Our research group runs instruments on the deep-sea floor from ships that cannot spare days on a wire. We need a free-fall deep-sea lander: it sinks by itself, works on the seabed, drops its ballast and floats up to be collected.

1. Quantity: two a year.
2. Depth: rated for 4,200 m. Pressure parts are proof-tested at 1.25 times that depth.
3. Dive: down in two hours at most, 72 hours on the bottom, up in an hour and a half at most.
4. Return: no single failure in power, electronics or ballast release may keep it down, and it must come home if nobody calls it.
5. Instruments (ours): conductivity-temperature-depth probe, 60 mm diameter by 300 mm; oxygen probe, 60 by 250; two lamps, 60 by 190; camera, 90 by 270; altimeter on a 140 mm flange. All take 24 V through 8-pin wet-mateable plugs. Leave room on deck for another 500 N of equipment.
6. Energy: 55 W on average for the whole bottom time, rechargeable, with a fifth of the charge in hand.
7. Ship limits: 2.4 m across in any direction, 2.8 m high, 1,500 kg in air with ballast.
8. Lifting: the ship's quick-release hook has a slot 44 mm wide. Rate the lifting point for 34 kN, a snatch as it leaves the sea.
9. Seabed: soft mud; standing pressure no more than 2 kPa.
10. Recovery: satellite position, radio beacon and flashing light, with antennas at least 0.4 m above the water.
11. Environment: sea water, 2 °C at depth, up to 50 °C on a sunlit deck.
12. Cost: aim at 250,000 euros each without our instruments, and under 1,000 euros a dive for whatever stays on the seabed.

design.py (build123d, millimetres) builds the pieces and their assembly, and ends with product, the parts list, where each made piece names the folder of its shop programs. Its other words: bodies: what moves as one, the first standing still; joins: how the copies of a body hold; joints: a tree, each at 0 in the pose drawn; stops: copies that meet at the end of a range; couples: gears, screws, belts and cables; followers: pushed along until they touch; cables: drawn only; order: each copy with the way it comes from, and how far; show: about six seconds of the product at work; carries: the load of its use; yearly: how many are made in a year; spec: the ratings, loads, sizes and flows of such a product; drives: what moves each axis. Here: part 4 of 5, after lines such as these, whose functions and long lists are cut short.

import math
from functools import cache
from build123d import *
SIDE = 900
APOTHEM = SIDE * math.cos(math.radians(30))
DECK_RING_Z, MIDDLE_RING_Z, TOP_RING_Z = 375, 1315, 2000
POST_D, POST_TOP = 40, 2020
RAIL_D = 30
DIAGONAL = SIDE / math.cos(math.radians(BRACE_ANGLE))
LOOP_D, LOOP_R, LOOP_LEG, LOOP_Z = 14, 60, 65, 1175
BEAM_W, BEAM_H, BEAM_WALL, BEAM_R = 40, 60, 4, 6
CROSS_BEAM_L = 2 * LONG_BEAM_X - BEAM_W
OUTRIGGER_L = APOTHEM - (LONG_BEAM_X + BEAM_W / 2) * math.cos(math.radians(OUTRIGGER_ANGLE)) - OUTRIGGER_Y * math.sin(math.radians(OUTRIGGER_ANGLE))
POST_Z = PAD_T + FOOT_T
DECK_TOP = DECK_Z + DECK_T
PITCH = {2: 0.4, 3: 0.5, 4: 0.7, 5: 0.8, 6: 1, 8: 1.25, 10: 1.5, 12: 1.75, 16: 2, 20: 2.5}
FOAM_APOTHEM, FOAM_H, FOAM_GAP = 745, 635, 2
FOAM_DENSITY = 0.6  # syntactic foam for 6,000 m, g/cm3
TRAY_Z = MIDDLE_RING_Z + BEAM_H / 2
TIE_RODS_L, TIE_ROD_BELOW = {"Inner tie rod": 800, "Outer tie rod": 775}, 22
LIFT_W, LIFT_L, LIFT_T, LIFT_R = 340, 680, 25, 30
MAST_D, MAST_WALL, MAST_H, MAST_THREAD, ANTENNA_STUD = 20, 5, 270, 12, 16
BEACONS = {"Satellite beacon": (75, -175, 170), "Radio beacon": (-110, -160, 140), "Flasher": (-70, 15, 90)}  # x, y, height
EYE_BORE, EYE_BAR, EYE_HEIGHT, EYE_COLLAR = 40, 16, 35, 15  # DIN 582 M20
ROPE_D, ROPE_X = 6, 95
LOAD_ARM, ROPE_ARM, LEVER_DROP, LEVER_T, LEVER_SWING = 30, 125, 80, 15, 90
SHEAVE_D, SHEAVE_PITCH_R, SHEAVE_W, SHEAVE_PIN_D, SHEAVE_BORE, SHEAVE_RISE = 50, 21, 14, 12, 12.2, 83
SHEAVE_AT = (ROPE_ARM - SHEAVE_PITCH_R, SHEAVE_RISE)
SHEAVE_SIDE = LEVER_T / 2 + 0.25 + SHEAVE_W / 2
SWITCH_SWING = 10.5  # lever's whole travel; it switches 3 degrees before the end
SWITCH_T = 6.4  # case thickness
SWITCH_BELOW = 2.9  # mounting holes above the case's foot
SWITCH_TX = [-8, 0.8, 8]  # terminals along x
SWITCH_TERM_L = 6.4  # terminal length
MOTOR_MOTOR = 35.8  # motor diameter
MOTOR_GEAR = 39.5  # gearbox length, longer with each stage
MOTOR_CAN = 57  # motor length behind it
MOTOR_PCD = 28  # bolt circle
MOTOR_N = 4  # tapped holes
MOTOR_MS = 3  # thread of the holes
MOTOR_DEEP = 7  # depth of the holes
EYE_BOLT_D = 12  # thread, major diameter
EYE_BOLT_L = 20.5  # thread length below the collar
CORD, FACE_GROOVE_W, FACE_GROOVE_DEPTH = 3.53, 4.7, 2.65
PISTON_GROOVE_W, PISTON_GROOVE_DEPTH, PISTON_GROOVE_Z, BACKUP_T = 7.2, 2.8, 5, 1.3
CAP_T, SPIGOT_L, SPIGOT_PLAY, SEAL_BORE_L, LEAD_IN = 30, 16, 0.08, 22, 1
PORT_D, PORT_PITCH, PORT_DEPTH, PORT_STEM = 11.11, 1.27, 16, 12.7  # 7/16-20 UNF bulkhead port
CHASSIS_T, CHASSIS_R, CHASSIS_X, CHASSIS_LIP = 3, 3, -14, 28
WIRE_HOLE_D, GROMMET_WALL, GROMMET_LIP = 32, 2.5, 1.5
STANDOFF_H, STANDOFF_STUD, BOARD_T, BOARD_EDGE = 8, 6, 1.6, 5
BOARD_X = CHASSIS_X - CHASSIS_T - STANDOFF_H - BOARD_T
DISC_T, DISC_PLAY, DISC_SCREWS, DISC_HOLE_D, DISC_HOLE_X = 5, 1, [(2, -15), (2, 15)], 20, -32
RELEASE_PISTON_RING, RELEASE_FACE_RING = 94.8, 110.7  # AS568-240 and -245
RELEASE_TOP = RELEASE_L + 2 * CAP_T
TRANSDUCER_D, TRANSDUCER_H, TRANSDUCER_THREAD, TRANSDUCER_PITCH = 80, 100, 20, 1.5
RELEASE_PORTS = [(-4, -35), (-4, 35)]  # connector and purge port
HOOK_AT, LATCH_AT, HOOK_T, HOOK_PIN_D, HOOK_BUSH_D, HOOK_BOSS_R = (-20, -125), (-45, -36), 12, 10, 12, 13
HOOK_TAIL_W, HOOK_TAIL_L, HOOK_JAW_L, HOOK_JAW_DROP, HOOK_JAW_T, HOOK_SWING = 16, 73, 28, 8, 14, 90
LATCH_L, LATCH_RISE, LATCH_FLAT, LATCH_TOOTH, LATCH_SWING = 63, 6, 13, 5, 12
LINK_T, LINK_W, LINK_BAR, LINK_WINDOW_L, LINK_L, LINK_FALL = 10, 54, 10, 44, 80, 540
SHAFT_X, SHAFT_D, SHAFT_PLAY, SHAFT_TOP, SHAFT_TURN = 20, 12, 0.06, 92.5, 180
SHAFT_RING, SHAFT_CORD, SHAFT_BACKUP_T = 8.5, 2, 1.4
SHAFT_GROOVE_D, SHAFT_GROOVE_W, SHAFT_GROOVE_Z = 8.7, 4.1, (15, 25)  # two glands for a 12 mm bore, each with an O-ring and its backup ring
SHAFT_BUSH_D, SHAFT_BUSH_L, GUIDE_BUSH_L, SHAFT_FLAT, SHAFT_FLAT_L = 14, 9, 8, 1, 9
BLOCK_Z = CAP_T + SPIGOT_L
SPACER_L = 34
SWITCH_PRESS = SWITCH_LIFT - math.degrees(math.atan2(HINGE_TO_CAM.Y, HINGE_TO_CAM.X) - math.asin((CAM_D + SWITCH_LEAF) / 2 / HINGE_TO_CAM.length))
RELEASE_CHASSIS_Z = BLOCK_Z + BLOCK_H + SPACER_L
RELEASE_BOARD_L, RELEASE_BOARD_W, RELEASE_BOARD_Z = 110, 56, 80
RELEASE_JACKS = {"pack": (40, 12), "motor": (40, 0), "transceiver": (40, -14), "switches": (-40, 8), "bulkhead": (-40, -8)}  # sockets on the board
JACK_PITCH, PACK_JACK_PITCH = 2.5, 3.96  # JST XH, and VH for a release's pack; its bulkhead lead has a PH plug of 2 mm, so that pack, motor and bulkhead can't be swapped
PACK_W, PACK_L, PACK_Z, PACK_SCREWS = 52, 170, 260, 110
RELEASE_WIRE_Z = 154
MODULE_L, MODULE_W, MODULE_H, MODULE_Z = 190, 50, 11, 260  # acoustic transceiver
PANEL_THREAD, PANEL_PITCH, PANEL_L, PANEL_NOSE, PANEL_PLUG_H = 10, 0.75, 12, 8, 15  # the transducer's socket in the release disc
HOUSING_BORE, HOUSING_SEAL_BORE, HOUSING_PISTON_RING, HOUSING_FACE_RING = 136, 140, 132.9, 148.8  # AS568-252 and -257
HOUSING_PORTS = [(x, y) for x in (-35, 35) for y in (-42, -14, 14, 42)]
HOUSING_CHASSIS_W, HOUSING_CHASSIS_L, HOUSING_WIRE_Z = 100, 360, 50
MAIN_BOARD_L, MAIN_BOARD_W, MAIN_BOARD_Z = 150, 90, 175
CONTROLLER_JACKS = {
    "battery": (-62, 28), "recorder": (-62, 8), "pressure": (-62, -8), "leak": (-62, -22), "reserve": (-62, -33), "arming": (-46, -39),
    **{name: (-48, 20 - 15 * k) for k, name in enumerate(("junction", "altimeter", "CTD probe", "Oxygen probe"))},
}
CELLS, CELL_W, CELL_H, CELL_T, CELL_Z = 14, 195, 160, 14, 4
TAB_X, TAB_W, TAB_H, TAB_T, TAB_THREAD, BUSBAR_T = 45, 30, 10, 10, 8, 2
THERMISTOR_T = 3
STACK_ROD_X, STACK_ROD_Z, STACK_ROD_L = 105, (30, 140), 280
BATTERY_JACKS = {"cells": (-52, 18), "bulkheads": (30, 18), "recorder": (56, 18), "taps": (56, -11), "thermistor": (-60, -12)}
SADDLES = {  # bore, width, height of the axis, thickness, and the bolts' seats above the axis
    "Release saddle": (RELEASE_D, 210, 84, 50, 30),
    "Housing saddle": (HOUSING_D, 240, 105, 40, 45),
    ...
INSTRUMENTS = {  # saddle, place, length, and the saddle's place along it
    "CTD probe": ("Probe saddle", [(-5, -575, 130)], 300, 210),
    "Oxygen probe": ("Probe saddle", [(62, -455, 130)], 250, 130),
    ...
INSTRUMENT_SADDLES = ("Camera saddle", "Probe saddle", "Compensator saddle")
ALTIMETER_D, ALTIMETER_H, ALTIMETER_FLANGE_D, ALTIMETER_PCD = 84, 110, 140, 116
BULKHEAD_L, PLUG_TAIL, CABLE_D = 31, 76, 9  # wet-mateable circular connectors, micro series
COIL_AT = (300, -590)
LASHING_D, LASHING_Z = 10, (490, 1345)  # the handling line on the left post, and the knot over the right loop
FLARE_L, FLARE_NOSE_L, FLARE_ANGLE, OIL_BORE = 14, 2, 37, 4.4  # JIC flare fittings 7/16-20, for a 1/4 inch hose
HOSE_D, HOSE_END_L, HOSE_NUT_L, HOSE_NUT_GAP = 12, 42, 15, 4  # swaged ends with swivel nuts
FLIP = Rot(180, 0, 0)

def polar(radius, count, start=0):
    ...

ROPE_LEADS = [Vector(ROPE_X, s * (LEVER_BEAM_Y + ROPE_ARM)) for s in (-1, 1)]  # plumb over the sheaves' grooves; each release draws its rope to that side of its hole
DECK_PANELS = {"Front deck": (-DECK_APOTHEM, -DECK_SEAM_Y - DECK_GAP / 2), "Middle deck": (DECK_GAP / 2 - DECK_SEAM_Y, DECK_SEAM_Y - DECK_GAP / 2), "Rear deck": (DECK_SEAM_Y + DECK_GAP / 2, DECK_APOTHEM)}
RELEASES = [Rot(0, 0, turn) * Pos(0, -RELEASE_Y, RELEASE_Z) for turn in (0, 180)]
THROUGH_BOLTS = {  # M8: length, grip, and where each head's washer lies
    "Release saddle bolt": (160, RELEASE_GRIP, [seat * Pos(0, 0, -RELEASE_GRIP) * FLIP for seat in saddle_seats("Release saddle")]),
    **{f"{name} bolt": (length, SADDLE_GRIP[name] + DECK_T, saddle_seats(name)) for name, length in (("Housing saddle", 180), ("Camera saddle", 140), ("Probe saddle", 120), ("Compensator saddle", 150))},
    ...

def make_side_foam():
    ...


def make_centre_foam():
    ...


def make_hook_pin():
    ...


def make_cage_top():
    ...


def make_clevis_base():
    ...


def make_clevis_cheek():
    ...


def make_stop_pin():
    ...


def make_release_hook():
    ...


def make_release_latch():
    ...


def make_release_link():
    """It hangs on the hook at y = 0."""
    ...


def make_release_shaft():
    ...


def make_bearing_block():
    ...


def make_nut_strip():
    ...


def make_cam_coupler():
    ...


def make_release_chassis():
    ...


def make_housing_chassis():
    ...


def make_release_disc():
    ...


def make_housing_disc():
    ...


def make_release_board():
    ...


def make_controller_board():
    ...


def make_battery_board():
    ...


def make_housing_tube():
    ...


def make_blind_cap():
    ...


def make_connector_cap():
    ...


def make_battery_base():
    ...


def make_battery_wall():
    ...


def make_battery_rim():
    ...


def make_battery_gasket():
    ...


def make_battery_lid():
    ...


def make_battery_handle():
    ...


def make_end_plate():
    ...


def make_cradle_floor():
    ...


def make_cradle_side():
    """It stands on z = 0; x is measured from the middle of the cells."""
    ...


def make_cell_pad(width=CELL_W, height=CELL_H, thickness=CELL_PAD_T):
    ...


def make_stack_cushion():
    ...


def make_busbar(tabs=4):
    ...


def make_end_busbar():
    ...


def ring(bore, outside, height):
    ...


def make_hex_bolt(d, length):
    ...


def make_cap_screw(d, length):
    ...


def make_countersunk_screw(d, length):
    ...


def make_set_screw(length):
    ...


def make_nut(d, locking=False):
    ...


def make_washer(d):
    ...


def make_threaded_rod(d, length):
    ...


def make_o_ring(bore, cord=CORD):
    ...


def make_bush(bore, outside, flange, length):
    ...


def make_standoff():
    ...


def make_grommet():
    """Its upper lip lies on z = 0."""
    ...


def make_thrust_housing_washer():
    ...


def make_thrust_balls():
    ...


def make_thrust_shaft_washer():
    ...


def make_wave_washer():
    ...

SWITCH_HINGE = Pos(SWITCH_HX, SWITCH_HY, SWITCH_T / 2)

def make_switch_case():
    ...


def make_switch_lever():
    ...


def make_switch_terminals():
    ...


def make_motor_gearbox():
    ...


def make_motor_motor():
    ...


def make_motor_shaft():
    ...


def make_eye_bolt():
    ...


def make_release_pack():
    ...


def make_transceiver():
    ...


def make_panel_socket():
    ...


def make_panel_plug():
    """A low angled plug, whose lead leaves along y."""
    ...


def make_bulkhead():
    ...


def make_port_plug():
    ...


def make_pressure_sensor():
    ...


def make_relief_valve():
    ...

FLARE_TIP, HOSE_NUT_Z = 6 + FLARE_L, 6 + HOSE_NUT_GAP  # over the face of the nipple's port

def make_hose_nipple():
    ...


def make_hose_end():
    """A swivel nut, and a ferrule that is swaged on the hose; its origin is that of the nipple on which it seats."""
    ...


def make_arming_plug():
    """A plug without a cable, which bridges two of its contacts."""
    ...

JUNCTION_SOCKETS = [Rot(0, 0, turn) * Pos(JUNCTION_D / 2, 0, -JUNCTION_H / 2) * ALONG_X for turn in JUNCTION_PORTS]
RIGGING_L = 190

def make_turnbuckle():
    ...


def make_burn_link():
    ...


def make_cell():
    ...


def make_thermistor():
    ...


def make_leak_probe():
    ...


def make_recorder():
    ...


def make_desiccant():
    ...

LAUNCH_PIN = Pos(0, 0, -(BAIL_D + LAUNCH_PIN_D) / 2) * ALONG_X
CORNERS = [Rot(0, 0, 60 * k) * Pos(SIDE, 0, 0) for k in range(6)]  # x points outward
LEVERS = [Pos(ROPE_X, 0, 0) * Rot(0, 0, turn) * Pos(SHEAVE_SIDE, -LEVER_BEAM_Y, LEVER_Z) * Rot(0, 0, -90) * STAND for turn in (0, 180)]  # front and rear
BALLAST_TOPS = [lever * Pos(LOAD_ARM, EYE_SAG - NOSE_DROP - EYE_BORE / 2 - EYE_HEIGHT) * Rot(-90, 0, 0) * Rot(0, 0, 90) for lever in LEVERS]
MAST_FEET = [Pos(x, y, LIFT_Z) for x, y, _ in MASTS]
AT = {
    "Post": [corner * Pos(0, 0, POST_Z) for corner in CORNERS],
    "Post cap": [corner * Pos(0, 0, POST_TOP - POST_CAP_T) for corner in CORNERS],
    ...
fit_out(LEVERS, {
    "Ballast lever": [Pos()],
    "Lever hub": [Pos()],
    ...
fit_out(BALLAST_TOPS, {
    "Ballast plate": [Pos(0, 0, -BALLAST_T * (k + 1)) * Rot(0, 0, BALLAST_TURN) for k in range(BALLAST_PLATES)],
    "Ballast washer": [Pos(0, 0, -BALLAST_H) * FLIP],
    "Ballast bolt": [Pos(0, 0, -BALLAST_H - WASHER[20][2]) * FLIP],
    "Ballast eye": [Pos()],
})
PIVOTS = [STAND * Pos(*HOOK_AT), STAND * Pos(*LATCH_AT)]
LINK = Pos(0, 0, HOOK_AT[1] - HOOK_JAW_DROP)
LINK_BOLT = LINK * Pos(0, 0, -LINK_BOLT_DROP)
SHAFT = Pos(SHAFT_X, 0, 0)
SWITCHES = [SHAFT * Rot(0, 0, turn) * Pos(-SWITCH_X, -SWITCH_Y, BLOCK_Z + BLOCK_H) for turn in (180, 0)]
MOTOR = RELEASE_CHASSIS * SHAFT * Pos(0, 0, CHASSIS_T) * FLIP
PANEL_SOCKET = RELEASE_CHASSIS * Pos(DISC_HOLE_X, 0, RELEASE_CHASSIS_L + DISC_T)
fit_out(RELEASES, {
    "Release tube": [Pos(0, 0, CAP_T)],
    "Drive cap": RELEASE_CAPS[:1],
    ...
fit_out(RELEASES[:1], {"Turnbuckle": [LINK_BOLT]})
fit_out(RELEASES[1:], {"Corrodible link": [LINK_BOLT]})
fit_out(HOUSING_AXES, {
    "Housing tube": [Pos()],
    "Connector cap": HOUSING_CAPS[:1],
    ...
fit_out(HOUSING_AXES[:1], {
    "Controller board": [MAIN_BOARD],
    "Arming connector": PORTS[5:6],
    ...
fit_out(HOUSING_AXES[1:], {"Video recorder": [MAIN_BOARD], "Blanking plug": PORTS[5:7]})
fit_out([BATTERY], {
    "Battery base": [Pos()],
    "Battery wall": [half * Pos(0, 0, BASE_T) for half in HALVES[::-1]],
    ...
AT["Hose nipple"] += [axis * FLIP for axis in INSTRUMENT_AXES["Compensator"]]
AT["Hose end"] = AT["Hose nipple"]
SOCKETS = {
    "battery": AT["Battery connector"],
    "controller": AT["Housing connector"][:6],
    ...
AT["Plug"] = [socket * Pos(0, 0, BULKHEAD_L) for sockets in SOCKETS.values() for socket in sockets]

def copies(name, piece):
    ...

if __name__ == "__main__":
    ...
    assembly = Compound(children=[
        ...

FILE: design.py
        *copies("Cage foot screw", make_cap_screw(8, 40)),  # Cage foot screw
        *copies("Cage top", make_cage_top()),  # Cage top
        *copies("Cage top screw", make_cap_screw(8, 20)),  # Cage top screw
        *copies("Cage eye", make_eye_bolt()),  # Cage eye
        *copies("Cage eye nut", make_nut(12)),  # Cage eye nut
        *copies("Hanger washer", make_washer(8)),  # Hanger washer
        *copies("Hanger screw", make_cap_screw(8, 65)),  # Hanger screw
        *copies("Release connector", make_bulkhead()),  # Release connector
        *copies("Purge plug", make_port_plug()),  # Purge plug
        *copies("Clevis base", make_clevis_base()),  # Clevis base
        *copies("Clevis screw", make_cap_screw(6, 16)),  # Clevis screw
        *copies("Clevis cheek", make_clevis_cheek()),  # Clevis cheek
        *copies("Stop pin", make_stop_pin()),  # Stop pin
        *copies("Release hook", make_release_hook()),  # Release hook
        *copies("Release latch", make_release_latch()),  # Release latch
        *copies("Hook bush", make_bush(HOOK_PIN_D, HOOK_BUSH_D, 18, 7)),  # Hook bush
        *copies("Latch bush", make_bush(HOOK_PIN_D, HOOK_BUSH_D, 18, 7)),  # Latch bush
        *copies("Hook pin", make_hook_pin()),  # Hook pin
        *copies("Hook washer", make_washer(8)),  # Hook washer
        *copies("Hook nut", make_nut(8, locking=True)),  # Hook nut
        *copies("Release link", make_release_link()),  # Release link
        *copies("Link bolt", make_hex_bolt(8, 35)),  # Link bolt
        *copies("Link nut", make_nut(8, locking=True)),  # Link nut
        *copies("Turnbuckle", make_turnbuckle()),  # Turnbuckle
        *copies("Corrodible link", make_burn_link()),  # Corrodible link
        *copies("Release shaft", make_release_shaft()),  # Release shaft
        *copies("Shaft bush", make_bush(SHAFT_D, SHAFT_BUSH_D, 20, SHAFT_BUSH_L)),  # Shaft bush
        *copies("Guide bush", ring(SHAFT_D, SHAFT_BUSH_D, GUIDE_BUSH_L)),  # Guide bush
        *copies("Shaft ring", make_o_ring(SHAFT_RING, SHAFT_CORD)),  # Shaft ring
        *copies("Shaft backup ring", ring(SHAFT_GROOVE_D, SHAFT_D - SHAFT_PLAY, SHAFT_BACKUP_T)),  # Shaft backup ring
        *copies("Wave washer", make_wave_washer()),  # Wave washer
        *copies("Thrust housing washer", make_thrust_housing_washer()),  # Thrust housing washer
        *copies("Thrust balls", make_thrust_balls()),  # Thrust balls
        *copies("Thrust shaft washer", make_thrust_shaft_washer()),  # Thrust shaft washer
        *copies("Bearing block", make_bearing_block()),  # Bearing block
        *copies("Motor spacer", ring(4.3, 8, SPACER_L)),  # Motor spacer
        *copies("Block screw", make_cap_screw(4, 80)),  # Block screw
        *copies("Cam coupler", make_cam_coupler()),  # Cam coupler
        *copies("Shaft set screw", make_set_screw(5)),  # Shaft set screw
        *copies("Switch case", make_switch_case()),  # Switch case
        *copies("Switch terminals", make_switch_terminals()),  # Switch terminals
        *copies("Switch lever", make_switch_lever()),  # Switch lever
        *copies("Nut strip", make_nut_strip()),  # Nut strip
        *copies("Switch screw", make_cap_screw(2, 12)),  # Switch screw
        *copies("Release chassis", make_release_chassis()),  # Release chassis
        *copies("Gearbox", make_motor_gearbox()),  # Gearbox
        *copies("Motor", make_motor_motor()),  # Motor
        *copies("Motor shaft", make_motor_shaft()),  # Motor shaft
        *copies("Motor screw", make_cap_screw(3, 8)),  # Motor screw
        *copies("Release grommet", make_grommet()),  # Release grommet
        *copies("Release standoff", make_standoff()),  # Release standoff
        *copies("Release board", make_release_board()),  # Release board
        *copies("Release board screw", make_cap_screw(3, 6)),  # Release board screw
        *copies("Release cells", make_release_pack()),  # Release cells
        *copies("Pack screw", make_cap_screw(4, 10)),  # Pack screw
        *copies("Transceiver standoff", make_standoff()),  # Transceiver standoff
        *copies("Transceiver", make_transceiver()),  # Transceiver
        *copies("Transceiver screw", make_cap_screw(3, 6)),  # Transceiver screw
        *copies("Transducer socket", make_panel_socket()),  # Transducer socket
        *copies("Transducer plug", make_panel_plug()),  # Transducer plug
        *copies("Release disc", make_release_disc()),  # Release disc
        *copies("Release disc screw", make_cap_screw(3, 8)),  # Release disc screw
        *copies("Housing tube", make_housing_tube()),  # Housing tube
        *copies("Connector cap", make_connector_cap()),  # Connector cap
        *copies("Blind cap", make_blind_cap()),  # Blind cap
        *copies("Housing face ring", make_o_ring(HOUSING_FACE_RING)),  # Housing face ring
        *copies("Housing piston ring", make_o_ring(HOUSING_PISTON_RING)),  # Housing piston ring
        *copies("Housing backup ring", ring(HOUSING_SEAL_BORE - 2 * PISTON_GROOVE_DEPTH, HOUSING_SEAL_BORE, BACKUP_T)),  # Housing backup ring
        *copies("Cap screw", make_cap_screw(6, 40)),  # Cap screw
        *copies("Housing connector", make_bulkhead()),  # Housing connector
        *copies("Housing purge plug", make_port_plug()),  # Housing purge plug
        *copies("Arming connector", make_bulkhead()),  # Arming connector
        *copies("Arming plug", make_arming_plug()),  # Arming plug
        *copies("Blanking plug", make_port_plug()),  # Blanking plug
        *copies("Pressure sensor", make_pressure_sensor()),  # Pressure sensor
        *copies("Housing chassis", make_housing_chassis()),  # Housing chassis
        *copies("Chassis screw", make_cap_screw(5, 12)),  # Chassis screw
        *copies("Housing grommet", make_grommet()),  # Housing grommet
        *copies("Housing standoff", make_standoff()),  # Housing standoff
        *copies("Controller board", make_controller_board()),  # Controller board
        *copies("Video recorder", make_recorder()),  # Video recorder
        *copies("Housing board screw", make_cap_screw(3, 6)),  # Housing board screw
        *copies("Desiccant", make_desiccant()),  # Desiccant
        *copies("Leak probe", make_leak_probe()),  # Leak probe
        *copies("Reserve cells", make_release_pack()),  # Reserve cells
        *copies("Reserve screw", make_cap_screw(4, 10)),  # Reserve screw
        *copies("Housing disc", make_housing_disc()),  # Housing disc
        *copies("Housing disc screw", make_cap_screw(3, 8)),  # Housing disc screw
        *copies("Battery base", make_battery_base()),  # Battery base
        *copies("Battery wall", make_battery_wall()),  # Battery wall
        *copies("Battery rim", make_battery_rim()),  # Battery rim
        *copies("Battery gasket", make_battery_gasket()),  # Battery gasket
        *copies("Battery lid", make_battery_lid()),  # Battery lid
        *copies("Battery handle", make_battery_handle()),  # Battery handle
        *copies("Lid screw", make_cap_screw(5, 25)),  # Lid screw
        *copies("Battery connector", make_bulkhead()),  # Battery connector
        *copies("Hose nipple", make_hose_nipple()),  # Hose nipple
        *copies("Hose end", make_hose_end()),  # Hose end
        *copies("Relief valve", make_relief_valve()),  # Relief valve
        *copies("Cradle floor", make_cradle_floor()),  # Cradle floor
        *copies("Cradle side", make_cradle_side()),  # Cradle side
        *copies("Cradle screw", make_countersunk_screw(4, 16)),  # Cradle screw
        *copies("Cell", make_cell()),  # Cell
        *copies("Cell pad", make_cell_pad()),  # Cell pad
        *copies("Thermistor", make_thermistor()),  # Thermistor
        *copies("Busbar", make_busbar()),  # Busbar
        *copies("End busbar", make_end_busbar()),  # End busbar
        *copies("End plate", make_end_plate()),  # End plate
        *copies("Stack cushion", make_stack_cushion()),  # Stack cushion
        *copies("Terminal screw", make_cap_screw(4, 8)),  # Terminal screw
        *copies("Stack rod", make_threaded_rod(6, STACK_ROD_L)),  # Stack rod
        *copies("Stack washer", make_washer(6)),  # Stack washer
        *copies("Stack nut", make_nut(6)),  # Stack nut
        *copies("Battery standoff", make_standoff()),  # Battery standoff
        *copies("Battery board", make_battery_board()),  # Battery board
        *copies("Battery board screw", make_cap_screw(3, 6)),  # Battery board screw
    ])


# ======== The product

SIDES = ("front", "rear")
TITANIUM, HULL_ALLOY, STAINLESS = "titanium grade 2", "titanium grade 5", "stainless steel 316"
PALE, BRIGHT, RUST, BLACK, YELLOW = "#e6e4da titanium", "#cfcfc8 titanium", "#c99a72 steel", "#1e1e1e plastic", "#f0ea1e paint"


def names(name, unit=0, units=1):
    """The copies of a piece, or those in one of several equal units."""
    each = len(AT[name]) // units
    return [f"{name}-{unit * each + k + 1}" for k in range(each)]


def place_of(copy):
    name, _, number = copy.rpartition("-")
    return AT[name][int(number) - 1]


def point(place, x=0, y=0, z=0):
    return [round(v, 3) for v in (place * Pos(x, y, z)).position]


def direction(place, x=0, y=0, z=1):
    return [round(v, 5) for v in (place * Pos(x, y, z)).position - place.position]


def made(material, finish, *pieces, **more):
    return {name: {"folder": name.lower().replace(" ", "_"), "material": material, "finish": finish, **more} for name in pieces}


def standard(size, *pieces, material=TITANIUM, finish=BRIGHT):
    return {name: {"bought": size, "material": material, "finish": finish} for name in pieces}


def unit(sold_as, material, finish, grams, *threads, **more):
    return {"bought": sold_as, "material": material, "finish": finish, "grams": grams, **({"threads": list(threads)} if threads else {}), **more}


def thread(male, d, start, end, pitch=None):
    """From and to a height on the z axis, or a point."""
    start, end = ([0, 0, v] if isinstance(v, (int, float)) else list(v) for v in (start, end))
    return {"male": male, "d": d, "pitch": pitch or PITCH[d], "from": start, "to": end}


def sleeve_thread(socket):
    return thread(True, 16, point(socket, z=BULKHEAD_L - 16), point(socket, z=BULKHEAD_L), 1.5)


PORT_THREAD = thread(True, PORT_D, 0, -PORT_STEM, PORT_PITCH)
BULKHEAD = unit("wet-mateable bulkhead connector, micro 8-pin, 7/16-20, 10 A, with O-ring", TITANIUM, BRIGHT, 35, PORT_THREAD, sleeve_thread(Pos()))
PORT_PLUG = unit("port plug 7/16-20 with O-ring", TITANIUM, BRIGHT, 14, PORT_THREAD)
STANDOFF = unit("hexagon standoff M3 x 8, male-female", "brass", "nickel", 1.6, thread(True, 3, 0, -STANDOFF_STUD), thread(False, 3, STANDOFF_H, 2))
GEAR_MOTOR, THRUST_BEARING = "planetary gear motor 36 mm, 12 V, 60 rpm, 3 N m", "thrust ball bearing 51101, 12 x 26 x 9"
SNAP_SWITCH, LAUNCH_HOOK, FLASHER = "subminiature microswitch with lever, 20 x 10, 5 A, solder", "ship's quick-release launch hook, 3 t", "LED flasher with its own battery pack, 7,000 m"
LOCK_PIN = "detent pin 10 x 60 with ring, stainless, 47 kN double shear"
PACK_THREADS = [thread(False, 4, (-PACK_W / 2, 0, s * PACK_SCREWS / 2), (9 - PACK_W / 2, 0, s * PACK_SCREWS / 2)) for s in (-1, 1)]

PIECES = {
    **made(TITANIUM, PALE, "Post", "Post cap", "Rail sleeve", "Deck boss", "Junction hanger", "Rail", "Long brace", "Half brace", "Lower upright", "Upper upright", "Slot rail", "Long beam", "Cross beam", "Lifting beam", "Beam sleeve", "Outrigger", "Knee plate", "Strap lug", "Foot plate", "Gusset", "Line loop", "Lever seat", "Lifting bail", "Bail web", "Bail rib", "Mast"),
    **made(TITANIUM, BRIGHT, "Deck bush", "Tray bush", "Lifting plate", "Rod sleeve", "Ballast lever", "Lever hub", "Rope keeper", "Lever pin", "Sheave pin", "Cage rod", "Cage top", "Clevis base", "Clevis cheek", "Stop pin", "Release hook", "Release latch", "Hook pin", "Release link", "Release shaft"),
    # The lander is rated for 4,200 m; its pressure hulls are of Ti-6Al-4V, and are proof-tested at 1.25 times that depth
    **made(HULL_ALLOY, "#9c9c96 titanium", "Release tube", "Drive cap", "Transducer cap", "Connector cap", "Blind cap"),
    **made(HULL_ALLOY, "#4c5238 paint", "Housing tube"),
    **made(TITANIUM, "#9c9c96 titanium", "Cap clamp"),
    **made(TITANIUM, "#3c3a28 paint", "Strap", "Long mast bracket", "Short mast bracket"),
    **made("HDPE", "#4a4a48 plastic", "Foot pad", "Foam tray"),
    **made("HDPE", "#33352f plastic", *DECK_PANELS),
    **made("HDPE", BLACK, *SADDLES),
    # Rigid syntactic foam of epoxy and glass spheres under a polyurethane skin, not the shop's soft foam; grams is volume times density
    **made("foam", YELLOW, "Side foam", grams=round(make_side_foam().volume * FOAM_DENSITY / 1000, -2)),
    **made("foam", YELLOW, "Centre foam", grams=round(make_centre_foam().volume * FOAM_DENSITY / 1000, -2)),
    **made("rubber EPDM", "black rubber", "Strap pad"),
    **made("rubber NBR", "black rubber", "Battery gasket"),
    **made("foam", "dark grey plastic", "Cell pad", "Stack cushion"),  # polyurethane with open cells, which the oil fills
    **made("mild steel S235", RUST, "Ballast plate", "Trim weight"),
    **made("acetal (POM)", "white plastic", "Sheave", "Release disc", "Housing disc", "Cradle floor", "Cradle side"),
    **made("copper", "copper", "Busbar", "End busbar"),
    **made("aluminium 6061-T6", "aluminium", "Bearing block", "End plate"),
    **made(STAINLESS, "stainless steel", "Cam coupler", "Nut strip"),
    **made("aluminium 5052-H32", "aluminium", "Release chassis", "Housing chassis"),
    **made(STAINLESS, "#deded6 stainless steel", "Battery base", "Battery wall", "Battery rim", "Battery handle"),
    **made(STAINLESS, "#8c9a88 paint", "Battery lid"),
    **made("FR4", "green", "Release board", "Controller board", "Battery board"),
    # Screws in tapped holes and plain nuts are set with thread-locking compound, which also keeps titanium from galling; it is no piece
    **standard("ISO10642 M8x25", "Pad screw", "Deck screw"),
    **standard("ISO10642 M8x20", "Tray screw"),
    **{name: standard(f"ISO4017 M8x{length}", name)[name] for name, (length, _, _) in THROUGH_BOLTS.items()},
    **standard("ISO4017 M8x20", "Strap bolt"),
    **standard("ISO4017 M8x50", "Clamp bolt"),  # long enough to start while the face ring is still round
    **standard("ISO4017 M8x35", "Link bolt"),
    **standard("ISO4017 M12x80", "Junction bolt"),
    **standard("ISO4017 M20x170", "Ballast bolt", material="steel", finish="zinc steel"),
    **standard("ISO7089 M20", "Ballast washer", material="steel", finish="zinc steel"),
    **standard("ISO7089 M8", "Head washer", "Strap washer", "Hanger washer", "Hook washer"),
    "Nut washer": unit("large washer 8.4 x 24 x 2, for plastics", TITANIUM, BRIGHT, 3.6),
    "Rod washer": unit("large washer 13 x 37 x 3", TITANIUM, BRIGHT, 12.8),
    **standard("ISO7089 M12", "Lever washer", "Junction washer"),
    **standard("ISO7040 M8", "Lock nut", "Sheave nut", "Hook nut", "Link nut"),
    **standard("ISO7040 M12", "Rod nut", "Lever nut"),
    **{name: standard(f"ROD M12x{length}", name)[name] for name, length in TIE_RODS_L.items()},
    **standard("ISO4032 M12", "Cage eye nut", material=STAINLESS),
    **standard("ISO4762 M8x65", "Hanger screw"),
    **standard("ISO4762 M8x40", "Cage foot screw"),
    **standard("ISO4762 M8x20", "Cage top screw"),
    **standard("ISO4762 M6x40", "Cap screw"),
    **standard("ISO4762 M6x20", "Beacon screw"),
    **standard("ISO4762 M6x16", "Clevis screw"),
    **{
        name: standard(size, name, material=STAINLESS, finish="stainless steel")[name]
        for name, size in {
            "Lid screw": "ISO4762 M5x25", "Chassis screw": "ISO4762 M5x12", "Terminal screw": "ISO4762 M4x8", "Block screw": "ISO4762 M4x80", "Pack screw": "ISO4762 M4x10", "Release disc screw": "ISO4762 M3x8", "Housing disc screw": "ISO4762 M3x8",
            "Motor screw": "ISO4762 M3x8", "Release board screw": "ISO4762 M3x6", "Housing board screw": "ISO4762 M3x6", "Battery board screw": "ISO4762 M3x6", "Switch screw": "ISO4762 M2x12",
            "Transceiver screw": "ISO4762 M3x6", "Reserve screw": "ISO4762 M4x10", "Cradle screw": "ISO10642 M4x16",
            "Shaft set screw": "ISO4026 M4x5", "Stack rod": f"ROD M6x{STACK_ROD_L}", "Stack washer": "ISO7093 M6", "Stack nut": "ISO4032 M6",
        }.items()
    },
    **{
        name: standard(f"ORING {bore}x{cord}", name, material="rubber NBR", finish="black rubber")[name]
        for name, bore, cord in (("Release face ring", RELEASE_FACE_RING, CORD), ("Release piston ring", RELEASE_PISTON_RING, CORD), ("Housing face ring", HOUSING_FACE_RING, CORD), ("Housing piston ring", HOUSING_PISTON_RING, CORD), ("Shaft ring", SHAFT_RING, SHAFT_CORD))
    },
    **{name: unit(f"backup ring 8-{size}, 90 Shore", "rubber NBR", "black rubber", grams) for name, size, grams in (("Release backup ring", "240", 1.4), ("Housing backup ring", "252", 2))},
    "Shaft backup ring": unit("backup ring 8.7 x 12 x 1.4, scarf-cut", "PEEK", "beige plastic", 0.1),
    **{name: unit(f"flanged plain bush {size}, for use under water", "acetal (POM)", "dark grey plastic", grams) for name, size, grams in (("Lever bush", "16 x 18 x 17", 1.6), ("Hook bush", "10 x 12 x 7", 0.6), ("Latch bush", "10 x 12 x 7", 0.6), ("Shaft bush", "12 x 14 x 9", 0.8))},
    "Guide bush": unit("plain bush 12 x 14 x 8, for use under water", "acetal (POM)", "dark grey plastic", 0.5),
    # Each lock pin has a 6 m lanyard of 6 mm line on its ring; it stays on board with its pin during a dive, and is no piece
    "Lock pin": unit(LOCK_PIN, "stainless steel 304", "stainless steel", 49.3),
    "Lock pin ring": unit(LOCK_PIN, "stainless steel 304", "stainless steel", 1.77),
    **dict.fromkeys(("Release grommet", "Housing grommet"), unit(f"rubber grommet for a {WIRE_HOLE_D} mm hole in {CHASSIS_T} mm sheet", "rubber NBR", "black rubber", 2.3)),
    **dict.fromkeys(("Release connector", "Housing connector", "Arming connector", "Battery connector"), BULKHEAD),
    **dict.fromkeys(("Purge plug", "Housing purge plug", "Blanking plug"), PORT_PLUG),
    **dict.fromkeys(("Release standoff", "Transceiver standoff", "Housing standoff", "Battery standoff"), STANDOFF),
    "Plug": unit("wet-mateable keyed cable plug, micro 8-pin, with locking sleeve", "acetal (POM)", "#e0525a plastic", 40, thread(False, 16, 0, -16, 1.5)),
    "Arming plug": unit("wet-mateable shorting plug, micro 8-pin, with locking sleeve", "acetal (POM)", "#e0525a plastic", 28, thread(False, 16, 0, -16, 1.5)),
    **dict.fromkeys(("Trim eye", "Cage eye"), unit("eye bolt DIN580 M12, 340 kg, stainless A4", STAINLESS, BRIGHT, 163, thread(True, EYE_BOLT_D, -EYE_BOLT_L, 0))),
    "Ballast eye": unit("eye nut DIN582 M20, 1200 kg", "steel C15E", "zinc steel", 360, thread(False, 20, 0, EYE_COLLAR)),
    "Motor spacer": unit("spacer sleeve 4.3 x 8 x 34", "aluminium", "aluminium", 3.3),
    "Turnbuckle": unit("turnbuckle M8, fork and eye, with lock nuts, 500 kg", STAINLESS, BRIGHT, 330),
    "Corrodible link": unit("burn-wire release, 12 to 24 V, 1.6 A, 100 kg, with insulators and electrode", "acetal (POM)", "white plastic", 190),
    "Gearbox": unit(GEAR_MOTOR, "steel and zinc", "steel", 181.7, *[thread(False, MOTOR_MS, (x, y, 0), (x, y, -MOTOR_DEEP)) for x, y in polar(MOTOR_PCD / 2, MOTOR_N, 45)]),
    "Motor": unit(GEAR_MOTOR, "zinc steel", "grey zinc steel", 215),
    "Motor shaft": unit(GEAR_MOTOR, "steel C45", "steel", 11),
    "Wave washer": unit("wave spring washer for bearing 6000, 25.6 x 21.4 x 0.3, 40 N", "spring steel", "blackened steel", 0.365, flexible=True),
    "Thrust housing washer": unit(THRUST_BEARING, "bearing steel 100Cr6", "ground steel", 8.1),
    "Thrust balls": unit(THRUST_BEARING, "bearing steel 100Cr6", "bright steel", 5.5),
    "Thrust shaft washer": unit(THRUST_BEARING, "bearing steel 100Cr6", "ground steel", 8.4),
    "Switch case": unit(SNAP_SWITCH, "pbt", "black plastic", 1.3),
    "Switch terminals": unit(SNAP_SWITCH, "brass", "silver-plated", 0.28),
    "Switch lever": unit(SNAP_SWITCH, "stainless steel 301", "stainless steel", 0.15),
    **{name: unit(f"alkaline battery pack {volts} V 8 Ah, with fuse and leads", "ABS", "blue plastic", grams, *PACK_THREADS) for name, volts, grams in (("Release cells", 12, 620), ("Reserve cells", 18, 890))},
    # 187 dB out and 90 dB of tuned gain in: over 4,200 m a reply reaches the ship with 109 dB, and a command stands 25 dB over the threshold
    "Transceiver": unit("acoustic transceiver module 12 kHz, 12 V, with tuned receiver, command decoder, reservoir and transformer for 50 W pings, serial port", "FR4", "green", 140),
    "Transducer socket": unit("keyed panel socket, 2-pole, M10 x 0.75, with lead", "PA6", "black plastic", 3, thread(True, PANEL_THREAD, 0, -PANEL_L, PANEL_PITCH)),
    "Transducer plug": unit("keyed angled plug, 2-pole, with latch", "PA6", "black plastic", 3),
    "Leak probe": unit("leak probe, self-adhesive, with leads", "FR4", "green", 1.5),
    "Transducer": unit("acoustic transducer 12 kHz, 6,000 m, with O-ring", "potted ceramic", BLACK, 1100, thread(True, TRANSDUCER_THREAD, 0, -20, TRANSDUCER_PITCH)),
    "Pressure sensor": unit("pressure sensor 600 bar, 7/16-20, 3.3 V 0.01 W", TITANIUM, BRIGHT, 60, PORT_THREAD),
    "Relief valve": unit("relief and bleed valve 0.5 bar, 7/16-20", STAINLESS, "stainless steel", 55, PORT_THREAD),
    "Hose nipple": unit("adapter nipple 7/16-20 with O-ring to JIC 7/16-20", STAINLESS, "stainless steel", 24, PORT_THREAD, thread(True, PORT_D, 6, FLARE_TIP - FLARE_NOSE_L, PORT_PITCH)),
    "Hose end": unit("swaged end with swivel nut JIC 7/16-20, on a 1/4 inch oil hose", STAINLESS, "stainless steel", 42, thread(False, PORT_D, HOSE_NUT_Z, FLARE_TIP - FLARE_NOSE_L / 2, PORT_PITCH)),
    "Cell": unit(
        "rechargeable silicon-carbon lithium-ion pouch cell 3.65 V 100 Ah, pressure tolerant, with M4 terminal blocks", "laminated foil with nickel-plated copper terminals", "aluminium", 912,
        *[thread(False, 4, (s * TAB_X, CELL_H / 2 + TAB_H, 0), (s * TAB_X, CELL_H / 2 + TAB_H - TAB_THREAD, 0)) for s in (-1, 1)],
    ),
    "Thermistor": unit("thermistor NTC 10k, self-adhesive, with leads", "epoxy", "black plastic", 0.6),
    "Video recorder": unit("video recorder module 24 V 8 W, with two lamp drivers", "aluminium", "black paint", 260),
    "Desiccant": unit("desiccant sachet 25 g, self-adhesive", "paper", "white", 25),
    "CTD probe": unit("conductivity-temperature-depth probe, 7,000 m, 24 V 1 W", TITANIUM, BRIGHT, 2400, sleeve_thread(FLIP)),
    "Oxygen probe": unit("oxygen optode, 7,000 m, 24 V 0.5 W", TITANIUM, BRIGHT, 1700, sleeve_thread(FLIP)),
    "Lamp": unit("deep-sea LED lamp, 6,000 m, 24 V 30 W", TITANIUM, BRIGHT, 1500, sleeve_thread(FLIP)),
    "Camera": unit("deep-sea video camera, 6,000 m, 24 V 5 W", TITANIUM, BRIGHT, 5000, sleeve_thread(FLIP)),
    "Altimeter": unit("sonar altimeter 200 kHz, 6,000 m, 24 V 2 W", TITANIUM, "#c8d040 paint", 2000, sleeve_thread(Pos(0, 0, ALTIMETER_H))),
    # Battery box, hose and compensator hold 10 l of silicone oil, 9 kg, which is no piece
    # Depth, cold and trapped air take 1 l of the 1.5 l with which the compensator is filled
    "Compensator": unit("oil compensator 2 l, with rolling diaphragm", "acetal (POM)", "#f0e6e0 plastic", 3600, thread(False, PORT_D, 0, PORT_DEPTH, PORT_PITCH)),
    # The junction box has oil of its own, so that a leak in it can't reach the battery: of its 1.4 l they take 0.14 l, half of its diaphragm's stroke
    "Junction box": unit("self-compensating oil-filled junction box, 6,000 m, with spring-loaded 0.3 l diaphragm, fill plug and four sockets", "acetal (POM)", "#ecead8 plastic", 2900, *map(sleeve_thread, JUNCTION_SOCKETS)),
    "Satellite beacon": unit("satellite beacon with its own battery pack, 7,000 m", TITANIUM, PALE, 1500),
    "Radio beacon": unit("VHF beacon with its own battery pack, 7,000 m", TITANIUM, BRIGHT, 1200),
    "Flasher": unit(FLASHER, TITANIUM, BRIGHT, 800),
    "Flasher lens": unit(FLASHER, "glass", "#e8502c plastic", 150),
    "Satellite antenna": unit("satellite and GPS antenna, M12 foot", "epoxy", "white plastic", 220, thread(True, MAST_THREAD, 0, -ANTENNA_STUD)),
    "Whip antenna": unit("VHF whip antenna, M12 foot", "epoxy", "#3a3430 plastic", 110, thread(True, MAST_THREAD, 0, -ANTENNA_STUD)),
    "Launch hook": unit(LAUNCH_HOOK, STAINLESS, "#e0dcc0 stainless steel", 6000, prop=True),
    "Launch hook pin": unit(LAUNCH_HOOK, STAINLESS, "#e0dcc0 stainless steel", 200, prop=True),
}


# ---- Joins


def joined(how, name, other, *spots):
    """Each copy of a piece, with the copy of another that is nearest to each of its spots."""
    return [[copy, min(names(other), key=lambda c: math.dist(point(place_of(c)), point(place_of(copy), *spot))), how] for copy in names(name) for spot in spots or [(0,)]]


def ends(length):
    return (-length / 2,), (length / 2,)


JOINS = [
    # TIG welds under argon
    *joined("weld", "Rail", "Post", *ends(SIDE)),
    *joined("weld", "Slot rail", "Post", *ends(SIDE)),
    *joined("weld", "Long brace", "Post", *ends(DIAGONAL)),
    *joined("weld", "Half brace", "Post", (DIAGONAL / 2,)),
    *joined("weld", "Half brace", "Long brace"),
    *joined("weld", "Lower upright", "Rail", *ends(MIDDLE_RING_Z - DECK_RING_Z)),
    *joined("weld", "Upper upright", "Rail"),
    *joined("weld", "Upper upright", "Slot rail"),
    *joined("weld", "Long beam", "Rail", *ends(2 * APOTHEM)),
    *joined("weld", "Cross beam", "Long beam", *ends(CROSS_BEAM_L)),
    *joined("weld", "Lifting beam", "Long beam", *ends(CROSS_BEAM_L)),
    *joined("weld", "Beam sleeve", "Lifting beam")[:4],
    *joined("weld", "Beam sleeve", "Long beam")[4:],
    *joined("weld", "Outrigger", "Long beam"),
    *joined("weld", "Outrigger", "Rail", (OUTRIGGER_L,)),
    *joined("weld", "Knee plate", "Long beam"),
    *joined("weld", "Knee plate", "Post"),
    *joined("weld", "Strap lug", "Rail"),

    *joined("weld", "Post cap", "Post", (0, 0, POST_Z - POST_TOP)),
    *joined("weld", "Rail sleeve", "Slot rail"),
    *joined("weld", "Deck boss", "Long beam"),
    *joined("weld", "Junction hanger", "Cross beam"),
    *joined("weld", "Foot plate", "Post"),
    *joined("weld", "Gusset", "Post"),
    *joined("weld", "Gusset", "Foot plate"),
    *joined("weld", "Line loop", "Post"),
    *joined("weld", "Lever seat", "Cross beam"),
    *joined("weld", "Lever hub", "Ballast lever"),
    *joined("weld", "Rope keeper", "Ballast lever"),
    *joined("weld", "Lifting bail", "Lifting plate"),
    *[join for stiffener in ("Bail web", "Bail rib") for other in ("Lifting plate", "Lifting bail") for join in joined("weld", stiffener, other)],
    *[[f"{bracket} mast bracket-1", other, "weld"] for k, bracket in enumerate(("Long", "Short")) for other in ("Strap-1", f"Mast-{k + 1}")],
    *joined("weld", "Clevis cheek", "Clevis base"),
    *[[pin, cheek, "weld"] for k in range(2) for pin in names("Stop pin", k, 2) for cheek in names("Clevis cheek", k, 2)],
    *joined("weld", "Battery wall", "Battery base"),
    *joined("weld", "Battery wall", "Battery rim"),
    ["Battery wall-1", "Battery wall-2", "weld"],
    *joined("weld", "Battery handle", "Battery lid"),
    # Pads, cushions and small probes are self-adhesive
    *[[f"Cell pad-{k + n}", f"Cell-{k}", "glue"] for k in range(1, CELLS + 1) for n in (0, 1)],
    *[[pad, plate, "glue"] for pad, plate in zip(names("Cell pad")[::CELLS], names("End plate")[::-1])],
    *joined("glue", "Stack cushion", "End plate"),
    *joined("glue", "Thermistor", "Cell"),
    *joined("glue", "Leak probe", "Connector cap"),
    *joined("snap", "Lock pin", "Cross beam"),
    *joined("snap", "Transducer plug", "Transducer socket"),
    # The bushes are sold oversize and drawn as pressed in; each is shut in by a seat, a cheek, the clevis base or a thrust bearing
    *joined("press", "Lever bush", "Lever hub"),
    *joined("press", "Hook bush", "Release hook"),
    *joined("press", "Latch bush", "Release latch"),
    *joined("press", "Shaft bush", "Drive cap"),
    *joined("press", "Guide bush", "Drive cap"),
    *joined("press", "Thrust shaft washer", "Release shaft"),
    *joined("glue", "Desiccant", "Housing chassis"),
    *joined("clamp", "Release saddle", "Release tube"),
    *[[saddle, f"Housing tube-{k + 1}", "clamp"] for k in range(2) for saddle in names("Housing saddle", k, 2)],
    *[[half, copy, "clamp"] for k in range(2) for n, half in enumerate(names("Cap clamp", k, 2)) for copy in (f"Release tube-{k + 1}", f"{'Drive' if n < 2 else 'Transducer'} cap-{k + 1}")],
]
SADDLED = {saddle: [copy for name, (kind, *_) in INSTRUMENTS.items() if kind == saddle for copy in names(name)] for saddle in INSTRUMENT_SADDLES}
JOINS += [[clamp, copy, "clamp"] for saddle, held in SADDLED.items() for clamp, copy in zip(names(saddle), held)]


# ---- What moves: each release's shaft frees its latch, the latch its hook, and the slack rope both levers

BODIES, JOINTS, STOPS, FOLLOWERS, COUPLES, DRIVES = {"frame": []}, [], [], [], [], []
BALLAST_FALL = 400  # it falls on to the seabed
HOOK_FREES, LINK_FREES = 46, 324  # how far the hook swings until the link slips off, and one link alone falls until both ballasts do
# Loading: the lander stands on blocks and its levers hang open. A pallet truck takes each stack in, bolt head between its forks, and lifts the eye
# between the seats; the lever is swung shut through the eye and pinned. Then the rope is set; the pins stay in until the lander hangs outboard, and are pulled from the rail.
for k, side in enumerate(SIDES):
    n, release, lever = k + 1, RELEASES[k], LEVERS[k]
    for body, pieces in {
        "release shaft": ("Release shaft", "Shaft ring", "Shaft backup ring", "Thrust shaft washer", "Thrust balls", "Cam coupler", "Shaft set screw", "Motor shaft"),
        "latch": ("Release latch", "Latch bush"),
        "hook": ("Release hook", "Hook bush"),
        "link": ("Release link", "Link bolt", "Link nut"),
        "lever": ("Ballast lever", "Lever hub", "Rope keeper", "Lever bush", "Sheave pin", "Sheave nut"),
        "sheave": ("Sheave",),
        "ballast": ("Ballast plate", "Ballast washer", "Ballast bolt", "Ballast eye"),
    }.items():
        BODIES[f"{side} {body}"] = [copy for name in pieces for copy in names(name, k, 2)]
    BODIES[f"{side} link"] += names(("Turnbuckle", "Corrodible link")[k])
    hook, latch = (release * pivot for pivot in PIVOTS)

    def joint(body, kind, place, axis, span, on="frame", **more):
        JOINTS.append({"name": f"{side} {body}", "type": kind, "on": on, "moves": f"{side} {body}", "at": point(place), "axis": axis, **({"range": span} if span else {}), **more})

    joint("release shaft", "hinge", release * SHAFT, [0, 0, 1], [0, SHAFT_TURN])
    # Latch and hook lie on their stop pins; the taut rope draws each on by its 1 mm of play
    freed = {f"{side} release shaft": SHAFT_TURN}
    joint("latch", "hinge", latch, direction(latch), [0, LATCH_SWING], after=dict(freed), holds_by=[f"Release latch-{n}", f"Release shaft-{n}"])
    freed[f"{side} latch"] = LATCH_SWING
    joint("hook", "hinge", hook, direction(hook, z=-1), [0, HOOK_SWING], after=dict(freed), holds_by=[f"Release hook-{n}", f"Release latch-{n}"])
    joint("link", "slide", release * LINK, [0, 0, -1], [0, LINK_FALL], loose=True, after={**freed, f"{side} hook": HOOK_FREES, f"{side} ballast": BALLAST_FALL})
    joint("lever", "hinge", lever, direction(lever, z=-1), [0, LEVER_SWING])
    joint("sheave", "hinge", lever * Pos(*SHEAVE_AT, SHEAVE_SIDE), direction(lever), None, on=f"{side} lever")
    joint("ballast", "slide", BALLAST_TOPS[k], [0, 0, -1], [0, BALLAST_FALL], loose=True, after={**freed, f"{side} hook": HOOK_FREES, f"{side} link": LINK_FREES})
    for switch, leaf, pressed in zip(("armed switch", "released switch"), names("Switch lever", k, 2), (0, SWITCH_PRESS)):
        BODIES[f"{side} {switch}"] = [leaf]
        joint(switch, "hinge", place_of(leaf) * SWITCH_HINGE, [0, 0, -1], [-pressed, SWITCH_SWING - pressed])
        FOLLOWERS.append({"joint": f"{side} {switch}", "between": [leaf, f"Cam coupler-{n}"], "toward": -1})
    # One rope holds both levers. As they swing it slides, slack, over their hubs, and one link alone pays out 520 mm until both are at their stops;
    COUPLES.append({"follows": f"{side} lever", "drive": f"{side} link", "ratio": LEVER_SWING / LINK_FALL, "cable": True})
    STOPS += [
        {"joint": f"{side} latch", "at": 0, "between": [f"Release latch-{n}", f"Stop pin-{3 * n}"]},
        {"joint": f"{side} latch", "at": LATCH_SWING, "between": [f"Release latch-{n}", f"Release shaft-{n}"]},
        {"joint": f"{side} hook", "at": 0, "between": [f"Release hook-{n}", f"Stop pin-{3 * n - 2}"]},
        {"joint": f"{side} hook", "at": HOOK_SWING, "between": [f"Release hook-{n}", f"Stop pin-{3 * n - 1}"]},
        *[{"joint": f"{side} lever", "at": angle, "between": [f"Ballast lever-{n}", f"Cross beam-{2 + n}"]} for angle in (0, LEVER_SWING)],
    ]
    DRIVES.append({"joint": f"{side} release shaft", "by": [f"Gearbox-{n}", f"Motor shaft-{n}"], "rated": 3, "peak": 6, "speed": 360, "brake": False})

# The ship's hook draws its pin, and is hoisted away
PIN_DRAW, HOOK_HOIST = 140, 300
BODIES |= {"launch hook": names("Launch hook"), "launch pin": names("Launch hook pin")}
JOINTS += [
    {"name": "launch hook", "type": "slide", "on": "frame", "moves": "launch hook", "at": point(place_of("Launch hook-1")), "axis": [0, 0, 1], "range": [0, HOOK_HOIST], "loose": True, "after": {"launch pin": PIN_DRAW}},
    {"name": "launch pin", "type": "slide", "on": "launch hook", "moves": "launch pin", "at": point(place_of("Launch hook-1") * LAUNCH_PIN), "axis": [1, 0, 0], "range": [0, PIN_DRAW], "comes_out": True},
]


# ---- Rope, hose and cables


def cable(d, finish, *corners, bend=None, on=None):
    """Straight from corner to corner, with a round bend at each; on names the body of the corners that move."""
    corners = [Vector(*corner) for corner in corners]
    legs = [b - a for a, b in zip(corners, corners[1:])]
    stations = [(0, corners[0], legs[0])]
    for k, (before, after) in enumerate(zip(legs, legs[1:]), 1):
        room = min(before.length * (0.95 if k == 1 else 0.48), after.length * (0.95 if k == len(legs) - 1 else 0.48))
        tangent = min((bend or 10 * d) * math.tan(math.radians(before.get_angle(after)) / 2), room)
        stations += [(k, corners[k] - before.normalized() * tangent, before), (k, corners[k] + after.normalized() * tangent, after)]
    stations.append((len(legs), corners[-1], legs[-1]))
    return {"d": d, "finish": finish, "through": [[(on or {}).get(k, "frame"), [round(v, 1) for v in at], [round(v, 3) for v in way.normalized()]] for k, at, way in stations]}


def lead(socket, reach):
    """The tail of the plug on a socket, and the first corner behind it."""
    return [point(socket, z=PLUG_TAIL), point(socket, z=PLUG_TAIL + reach)]


def between(finish, start, end, *corners, **more):
    """A moulded cable from one socket to another; each is given with the straight length behind its plug."""
    return cable(CABLE_D, finish, *lead(*start), *corners, *lead(*end)[::-1], **more)


def coil(radius, height, first, last):
    """Slack that lies on the deck in a ring, from one bearing to another."""
    return [(COIL_AT[0] + radius * math.cos(math.radians(a)), COIL_AT[1] + radius * math.sin(math.radians(a)), DECK_TOP + height) for a in range(first, last, 45 if last > first else -45)]


def inside(housing, d, finish, *corners):
    return cable(d, finish, *[point(housing, *corner) for corner in corners], bend=4 * d)


def release_wires(release):
    web, module, above = RELEASE_CHASSIS_Z + RELEASE_WIRE_Z, RELEASE_CHASSIS_Z + MODULE_Z, -41
    socket = PANEL_SOCKET.position.Z
    tail, loop = socket + PANEL_PLUG_H - 3.5, socket + PANEL_PLUG_H + 4

    def jack(name, aside=0):
        z, y = RELEASE_JACKS[name]
        return [(x, y + aside, RELEASE_CHASSIS_Z + RELEASE_BOARD_Z + z) for x in (above, BOARD_X)]

    wires = [
        (3, DARK, (0, 0, RELEASE_TOP - 20), (0, 0, loop), *[(x, y, loop) for x, y in polar(39, 8, 135)], (DISC_HOLE_X, 34, tail), (DISC_HOLE_X, PANEL_PLUG_H, tail)),  # long enough to plug in with the cap off
        (3, DARK, (DISC_HOLE_X, 0, socket - PANEL_L), (DISC_HOLE_X, 0, module + MODULE_L / 2 - 12)),
        (3, DARK, (DISC_HOLE_X, -10, module - MODULE_L / 2 + 12), (DISC_HOLE_X, -10, web + 10), (above, -14, web - 5), *jack("transceiver")),
        (3, DARK, (*RELEASE_PORTS[0], PORT_STEM), (*RELEASE_PORTS[0], BLOCK_Z + 20), (above, -8, RELEASE_CHASSIS_Z), *jack("bulkhead")),
    ]
    for s, finish in ((1, RED), (-1, DARK)):
        x, _, z = point(MOTOR, s * MOTOR_MOTOR * 0.33, 0, -MOTOR_GEAR - MOTOR_CAN - 6)
        wires.append((1.6, finish, (x, 0, z), (x, -3, web + 2 * s), (above, -3, web + 2 * s), *jack("motor", -s * JACK_PITCH / 2)))
        wires.append((1.6, finish, (6 + 2 * s, 3, RELEASE_CHASSIS_Z + PACK_Z - PACK_L / 2), (6 + 2 * s, 3, web - 2 * s), (above, 3, web - 2 * s), *jack("pack", -s * PACK_JACK_PITCH / 2)))
    for switch, signal_pin in zip(SWITCHES, (-1, 0)):
        for k, (along, finish) in enumerate(zip(SWITCH_TX, (DARK, RED))):
            x, y, z = point(switch, along, -SWITCH_BELOW - SWITCH_TERM_L, SWITCH_T / 2)
            out = math.copysign(36, y)
            wires.append((1.2, finish, (x, y, z), (x, out, z), (-15, out, z + 6 + 3 * k), (above, 8 + out / 12, RELEASE_CHASSIS_Z), *jack("switches", JACK_PITCH * (1, signal_pin)[k])))
    return [inside(release, *wire) for wire in wires]


THROUGH_WEB = SPIGOT_L + HOUSING_WIRE_Z


def housing_wire(housing, port, *corners):
    """From a port to the board's side of the chassis."""
    x, y = HOUSING_PORTS[port]
    start = [(x, y, PORT_STEM - CAP_T), (x, y, THROUGH_WEB - 25)]
    return inside(housing, 3, DARK, *start, *([(10, y / 6, THROUGH_WEB), (-46, y / 6, THROUGH_WEB)] if x > 0 else []), *corners)


def controller_jack(name, aside=0):
    z, y = CONTROLLER_JACKS[name]
    return [(-46, y + aside, SPIGOT_L + MAIN_BOARD_Z + z - 30), *[(x, y + aside, SPIGOT_L + MAIN_BOARD_Z + z) for x in (-46, BOARD_X)]]


def battery_wires():
    def jack(name, up=0, reach=45):
        x, y = BATTERY_JACKS[name]
        return [point(place_of("Battery board-1"), x, y + up, z) for z in (reach, BOARD_T)]

    def rising(copy, z, height):
        return [point(place_of(copy), z=z), point(place_of(copy), z=z + height)]

    bars = ["End busbar-1", *names("Busbar"), "End busbar-2"]
    return [
        cable(4, DARK, *rising(bars[0], BUSBAR_T, 16), jack("cells", -35)[0], *jack("cells", -2.5), bend=14),  # it starts under its socket, and turns back in an open U
        cable(4, RED, *rising(bars[-1], BUSBAR_T, 16), *jack("cells", 2.5, 60), bend=14),
        *[cable(1.2, RED, point(place_of(bar), 8, 0, BUSBAR_T), point(place_of(bar), 8, 0, 16), *jack("taps", up=JACK_PITCH * (3.5 - k))) for k, bar in enumerate(bars)],
        cable(1.6, DARK, *rising("Thermistor-1", THERMISTOR_T, 25), *jack("thermistor")),
        *[cable(4, DARK, *rising(connector, -PORT_STEM, -24 - 5 * k), *jack("bulkheads" if k else "recorder"), bend=14) for k, connector in enumerate(names("Battery connector"))],
    ]


def tie(x, y, z, radius):
    """A cable tie round something upright."""
    return cable(4, DARK, *[(x + u, y + v, z) for u, v in polar(radius, 8) + polar(radius, 8)[:1]])


def lashing(corner, z, *tail):
    """A line that is made fast to a post by two turns; its tail's corners are given in the post's own frame."""
    turns = [(x, y, z + k * 1.2 * LASHING_D / 8) for k, (x, y) in enumerate(2 * polar(POST_D / 2 + 0.8 * LASHING_D, 8))]
    return cable(LASHING_D, PALE_LINE, *[point(corner, *at) for at in (*turns, *tail)], bend=3 * LASHING_D)


def antenna_lead(beacon, mast):
    x, y, z = point(place_of(beacon), z=BEACONS[beacon[:-2]][2])
    u, v, foot = point(mast, x=MAST_D / 2 + 4)
    return cable(5, GREY, (x, y, z), (x, y, z + 45), (x - 30, y - 80, z + 45), (x - 60, -LIFT_L / 2 - 30, foot + 35), (u + 20, v + 40, foot + 10), (u, v, foot + 70), (u, v, foot + MAST_H - 10), (u - 2, v, foot + MAST_H + 15))


RED, DARK, GREY, PALE_LINE = "red plastic", "black rubber", "#c4c4bc rubber", "#e4e4c4 rope"
ROPE_ENDS = [point(release * LINK_BOLT, z=-RIGGING_L - 28) for release in RELEASES]
ROPE_RUNS = [  # fairlead, sheave, and over the hub
    [(lead.X, lead.Y, DECK_TOP), *[point(lever, x, SHEAVE_RISE + y, SHEAVE_SIDE) for x, y in ((ROPE_ARM, SHEAVE_PITCH_R + 2), (ROPE_ARM - 0.5, -SHEAVE_PITCH_R), (0, -SHEAVE_PITCH_R - 0.5))]]
    for lead, lever in zip(ROPE_LEADS, LEVERS)
]
battery, controller, recorder, junction = (SOCKETS[name] for name in ("battery", "controller", "recorder", "junction"))
UNDER_BEAMS, ON_DECK, OVER_HOUSINGS = TRAY_Z - BEAM_H - 15, DECK_TOP + CABLE_D, DECK_TOP + 300
BEHIND_UPRIGHT, TIE_Z = (RAIL_D + CABLE_D) / 2 - APOTHEM, (1215, 1235)
HOSE_TAILS = [[point(end, z=z) for z in (HOSE_NUT_Z + HOSE_END_L, 150)] for end in AT["Hose end"]]
SERVICE_LOOP = [(130 + x, -FOAM_APOTHEM - 11 - k, 1890 + z) for k, (x, z) in enumerate(polar(90, 8, -45)[:-1])]

# Each cable but the single leads of cells, taps, motors and switches has all the cores of its plug; it is drawn as one strand
# Supply rails
#   25.6 V, 200 Ah: seven pairs of cells in oil, through the battery board (10 A fuse, shunt, two switches), 5 A at most; a dive of 72 h takes 77%.
#     One cable feeds the controller (4 A fuse) and one the recorder (5 A fuse); the other two connectors, for charging and testing, wear dummy plugs.
#   18 V, 8 Ah: the controller's reserve pack. Through a diode it takes over the logic and the burn wire when the main battery is off.
#     It is connected only while the arming plug is in, which goes in for a dive; a third contact there lets a voltmeter check the pack from outside.
#     The controller measures it too, and reports not ready under 17.5 V.
#   3.3 V, 0.1 A: the controller board's converter (0.5 A fuse), for its logic, its clock, its compass, the leak probe and the pressure sensor.
#   12 V, 8 Ah: each release's own pack, through a 3 A fuse on its board, for motor and transceiver; 3.3 V from there for its logic.
#   Beacons and flasher have cells of their own.
# Drivers and inputs
#   Release motor, 2 A: the bridge on its release board, by two wires through the chassis. It brakes by shorting the motor, within 13 degrees;
#     a switch lets go 21 degrees before the shaft's place.
#   Armed and released switches, tilt switch and transceiver: inputs of the same board, each by its own wires. The transducer hangs on the transceiver.
#   CTD probe, oxygen probe and altimeter, under 0.1 A each: a switched line with a 0.25 A fuse and the serial bus of the controller, one cable each.
#   Camera, 0.2 A, and two lamps, 1.2 A each: the recorder's outputs, one cable each; the controller starts the recorder over a cable.
#   Burn wire, 1 A: a switched line of the controller with a 2 A fuse and a constant-current driver, through the junction box on two cores of its own.
#     The link's 16 ohms get 16 V from the main battery and 14 V from the reserve; less resistance, or a short, draws no more current.
#   Pressure sensor, leak probe and the recorder's start line: logic of the controller, on JST PH plugs, which fit none of its supply sockets (XH, VH).
# Stop circuit: the safe state is ballast dropped, and each of four routes slackens the rope alone. An acoustic command opens either release;
#   so does its own timer; the controller opens both on a leak or another fault, through the junction box; and its clock parts the burn wire.
#   None needs the main battery.
CABLES = [
    cable(ROPE_D, "#d8cc90 rope", ROPE_ENDS[0], *ROPE_RUNS[0], *ROPE_RUNS[1][::-1], ROPE_ENDS[1], bend=SHEAVE_PITCH_R, on={0: "front link", 2: "front lever", 3: "front lever", 6: "rear lever", 7: "rear lever", 9: "rear link"}),
    between(DARK, (battery[0], 90), (recorder[0], 90), (100, -230, OVER_HOUSINGS), (420, -360, OVER_HOUSINGS)),
    between(DARK, (battery[1], 110), (controller[1], 110), (-150, 60, OVER_HOUSINGS + 60), (70, 230, OVER_HOUSINGS)),
    between(GREY, (controller[2], 230), (recorder[1], 140), (280, 100, OVER_HOUSINGS), (310, -200, OVER_HOUSINGS + 40), (470, -420, OVER_HOUSINGS - 30)),
    between(GREY, (controller[3], 190), (SOCKETS["altimeter"][0], 150), (250, 80, OVER_HOUSINGS + 20), (330, -170, OVER_HOUSINGS + 60)),
    between(DARK, (controller[4], 300), (SOCKETS["CTD probe"][0], 110), (300, 150, ON_DECK), (290, -120, ON_DECK), (410, -330, ON_DECK), *coil(165, CABLE_D, 30, -130)),
    between(DARK, (controller[5], 240), (SOCKETS["Oxygen probe"][0], 90), (280, 130, ON_DECK), (275, -125, ON_DECK), (395, -335, ON_DECK), *coil(85, CABLE_D, 30, -130)),
    between(GREY, (controller[0], 330), (junction[1], 200), (340, 200, OVER_HOUSINGS + 100), bend=200),
    between(GREY, (recorder[2], 90), (SOCKETS["Lamp"][1], 110), *coil(125, 45, 170, 390), (425, -340, ON_DECK + 45), (280, -110, ON_DECK + 130), (290, 120, ON_DECK + 110), bend=130),
    between(GREY, (recorder[3], 60), (SOCKETS["Camera"][0], 90), *coil(140, 25, 180, 400), (440, -345, ON_DECK + 20), (295, -110, ON_DECK + 110), (270, 10, ON_DECK + 90), bend=140),
    between(GREY, (recorder[4], 70), (SOCKETS["Lamp"][0], 70), *coil(105, 35, 150, 420), (410, -340, ON_DECK + 35), (250, -110, ON_DECK + 60), bend=110),
    between(GREY, (junction[0], 90), (SOCKETS["release"][0], 60), (330, -700, 1150), (0, BEHIND_UPRIGHT, 1130), (0, BEHIND_UPRIGHT, 1285), (150, -720, 1400), (150, -740, 1740), *SERVICE_LOOP, (120, -750, 1760), (120, -750, 1400), (70, -745, 1345)),
    between(GREY, (junction[2], 120), (SOCKETS["release"][1], 70), (-60, -150, UNDER_BEAMS), (-60, 620, UNDER_BEAMS), (-60, 740, UNDER_BEAMS + 20)),
    cable(6, DARK, *lead(junction[3], 80), (-170, -500, UNDER_BEAMS - 20), (-80, -200, UNDER_BEAMS), (-80, 520, UNDER_BEAMS), (-100, 540, 900), (-260, 620, 900), (-140, 680, 1130), point(RELEASES[1] * LINK_BOLT, 14, 0, -170), on={7: "rear link", 8: "rear link"}),
    cable(HOSE_D, "#d8d0b0 rubber", *HOSE_TAILS[0], (-330, 90, OVER_HOUSINGS + 20), *HOSE_TAILS[1][::-1]),
    *[tie(0, CABLE_D / 2 - APOTHEM, z, (RAIL_D + CABLE_D) / 2 + 4) for z in TIE_Z],
    lashing(CORNERS[3], LASHING_Z[0], (60, 10, 505), (110, 10, 515), (100, -10, 560), (55, -10, 520), (85, 12, 545), (55, 0, 690), (27, 0, 880), (27, 0, LOOP_Z - LOOP_R - LOOP_D / 2)),
    lashing(CORNERS[5], LASHING_Z[1], (35, 20, 1360), (45, 70, 1385), (50, 95, 1340), (40, 60, 1280), (25, 45, 1330), (45, 75, 1350), (75, 125, 1330)),
    tie(*point(CORNERS[5], z=LOOP_Z - LOOP_R - 25), POST_D / 2 + 3),
    antenna_lead("Satellite beacon-1", MAST_FEET[0]),
    antenna_lead("Radio beacon-1", MAST_FEET[1]),
    *release_wires(RELEASES[0]),
    *release_wires(RELEASES[1]),
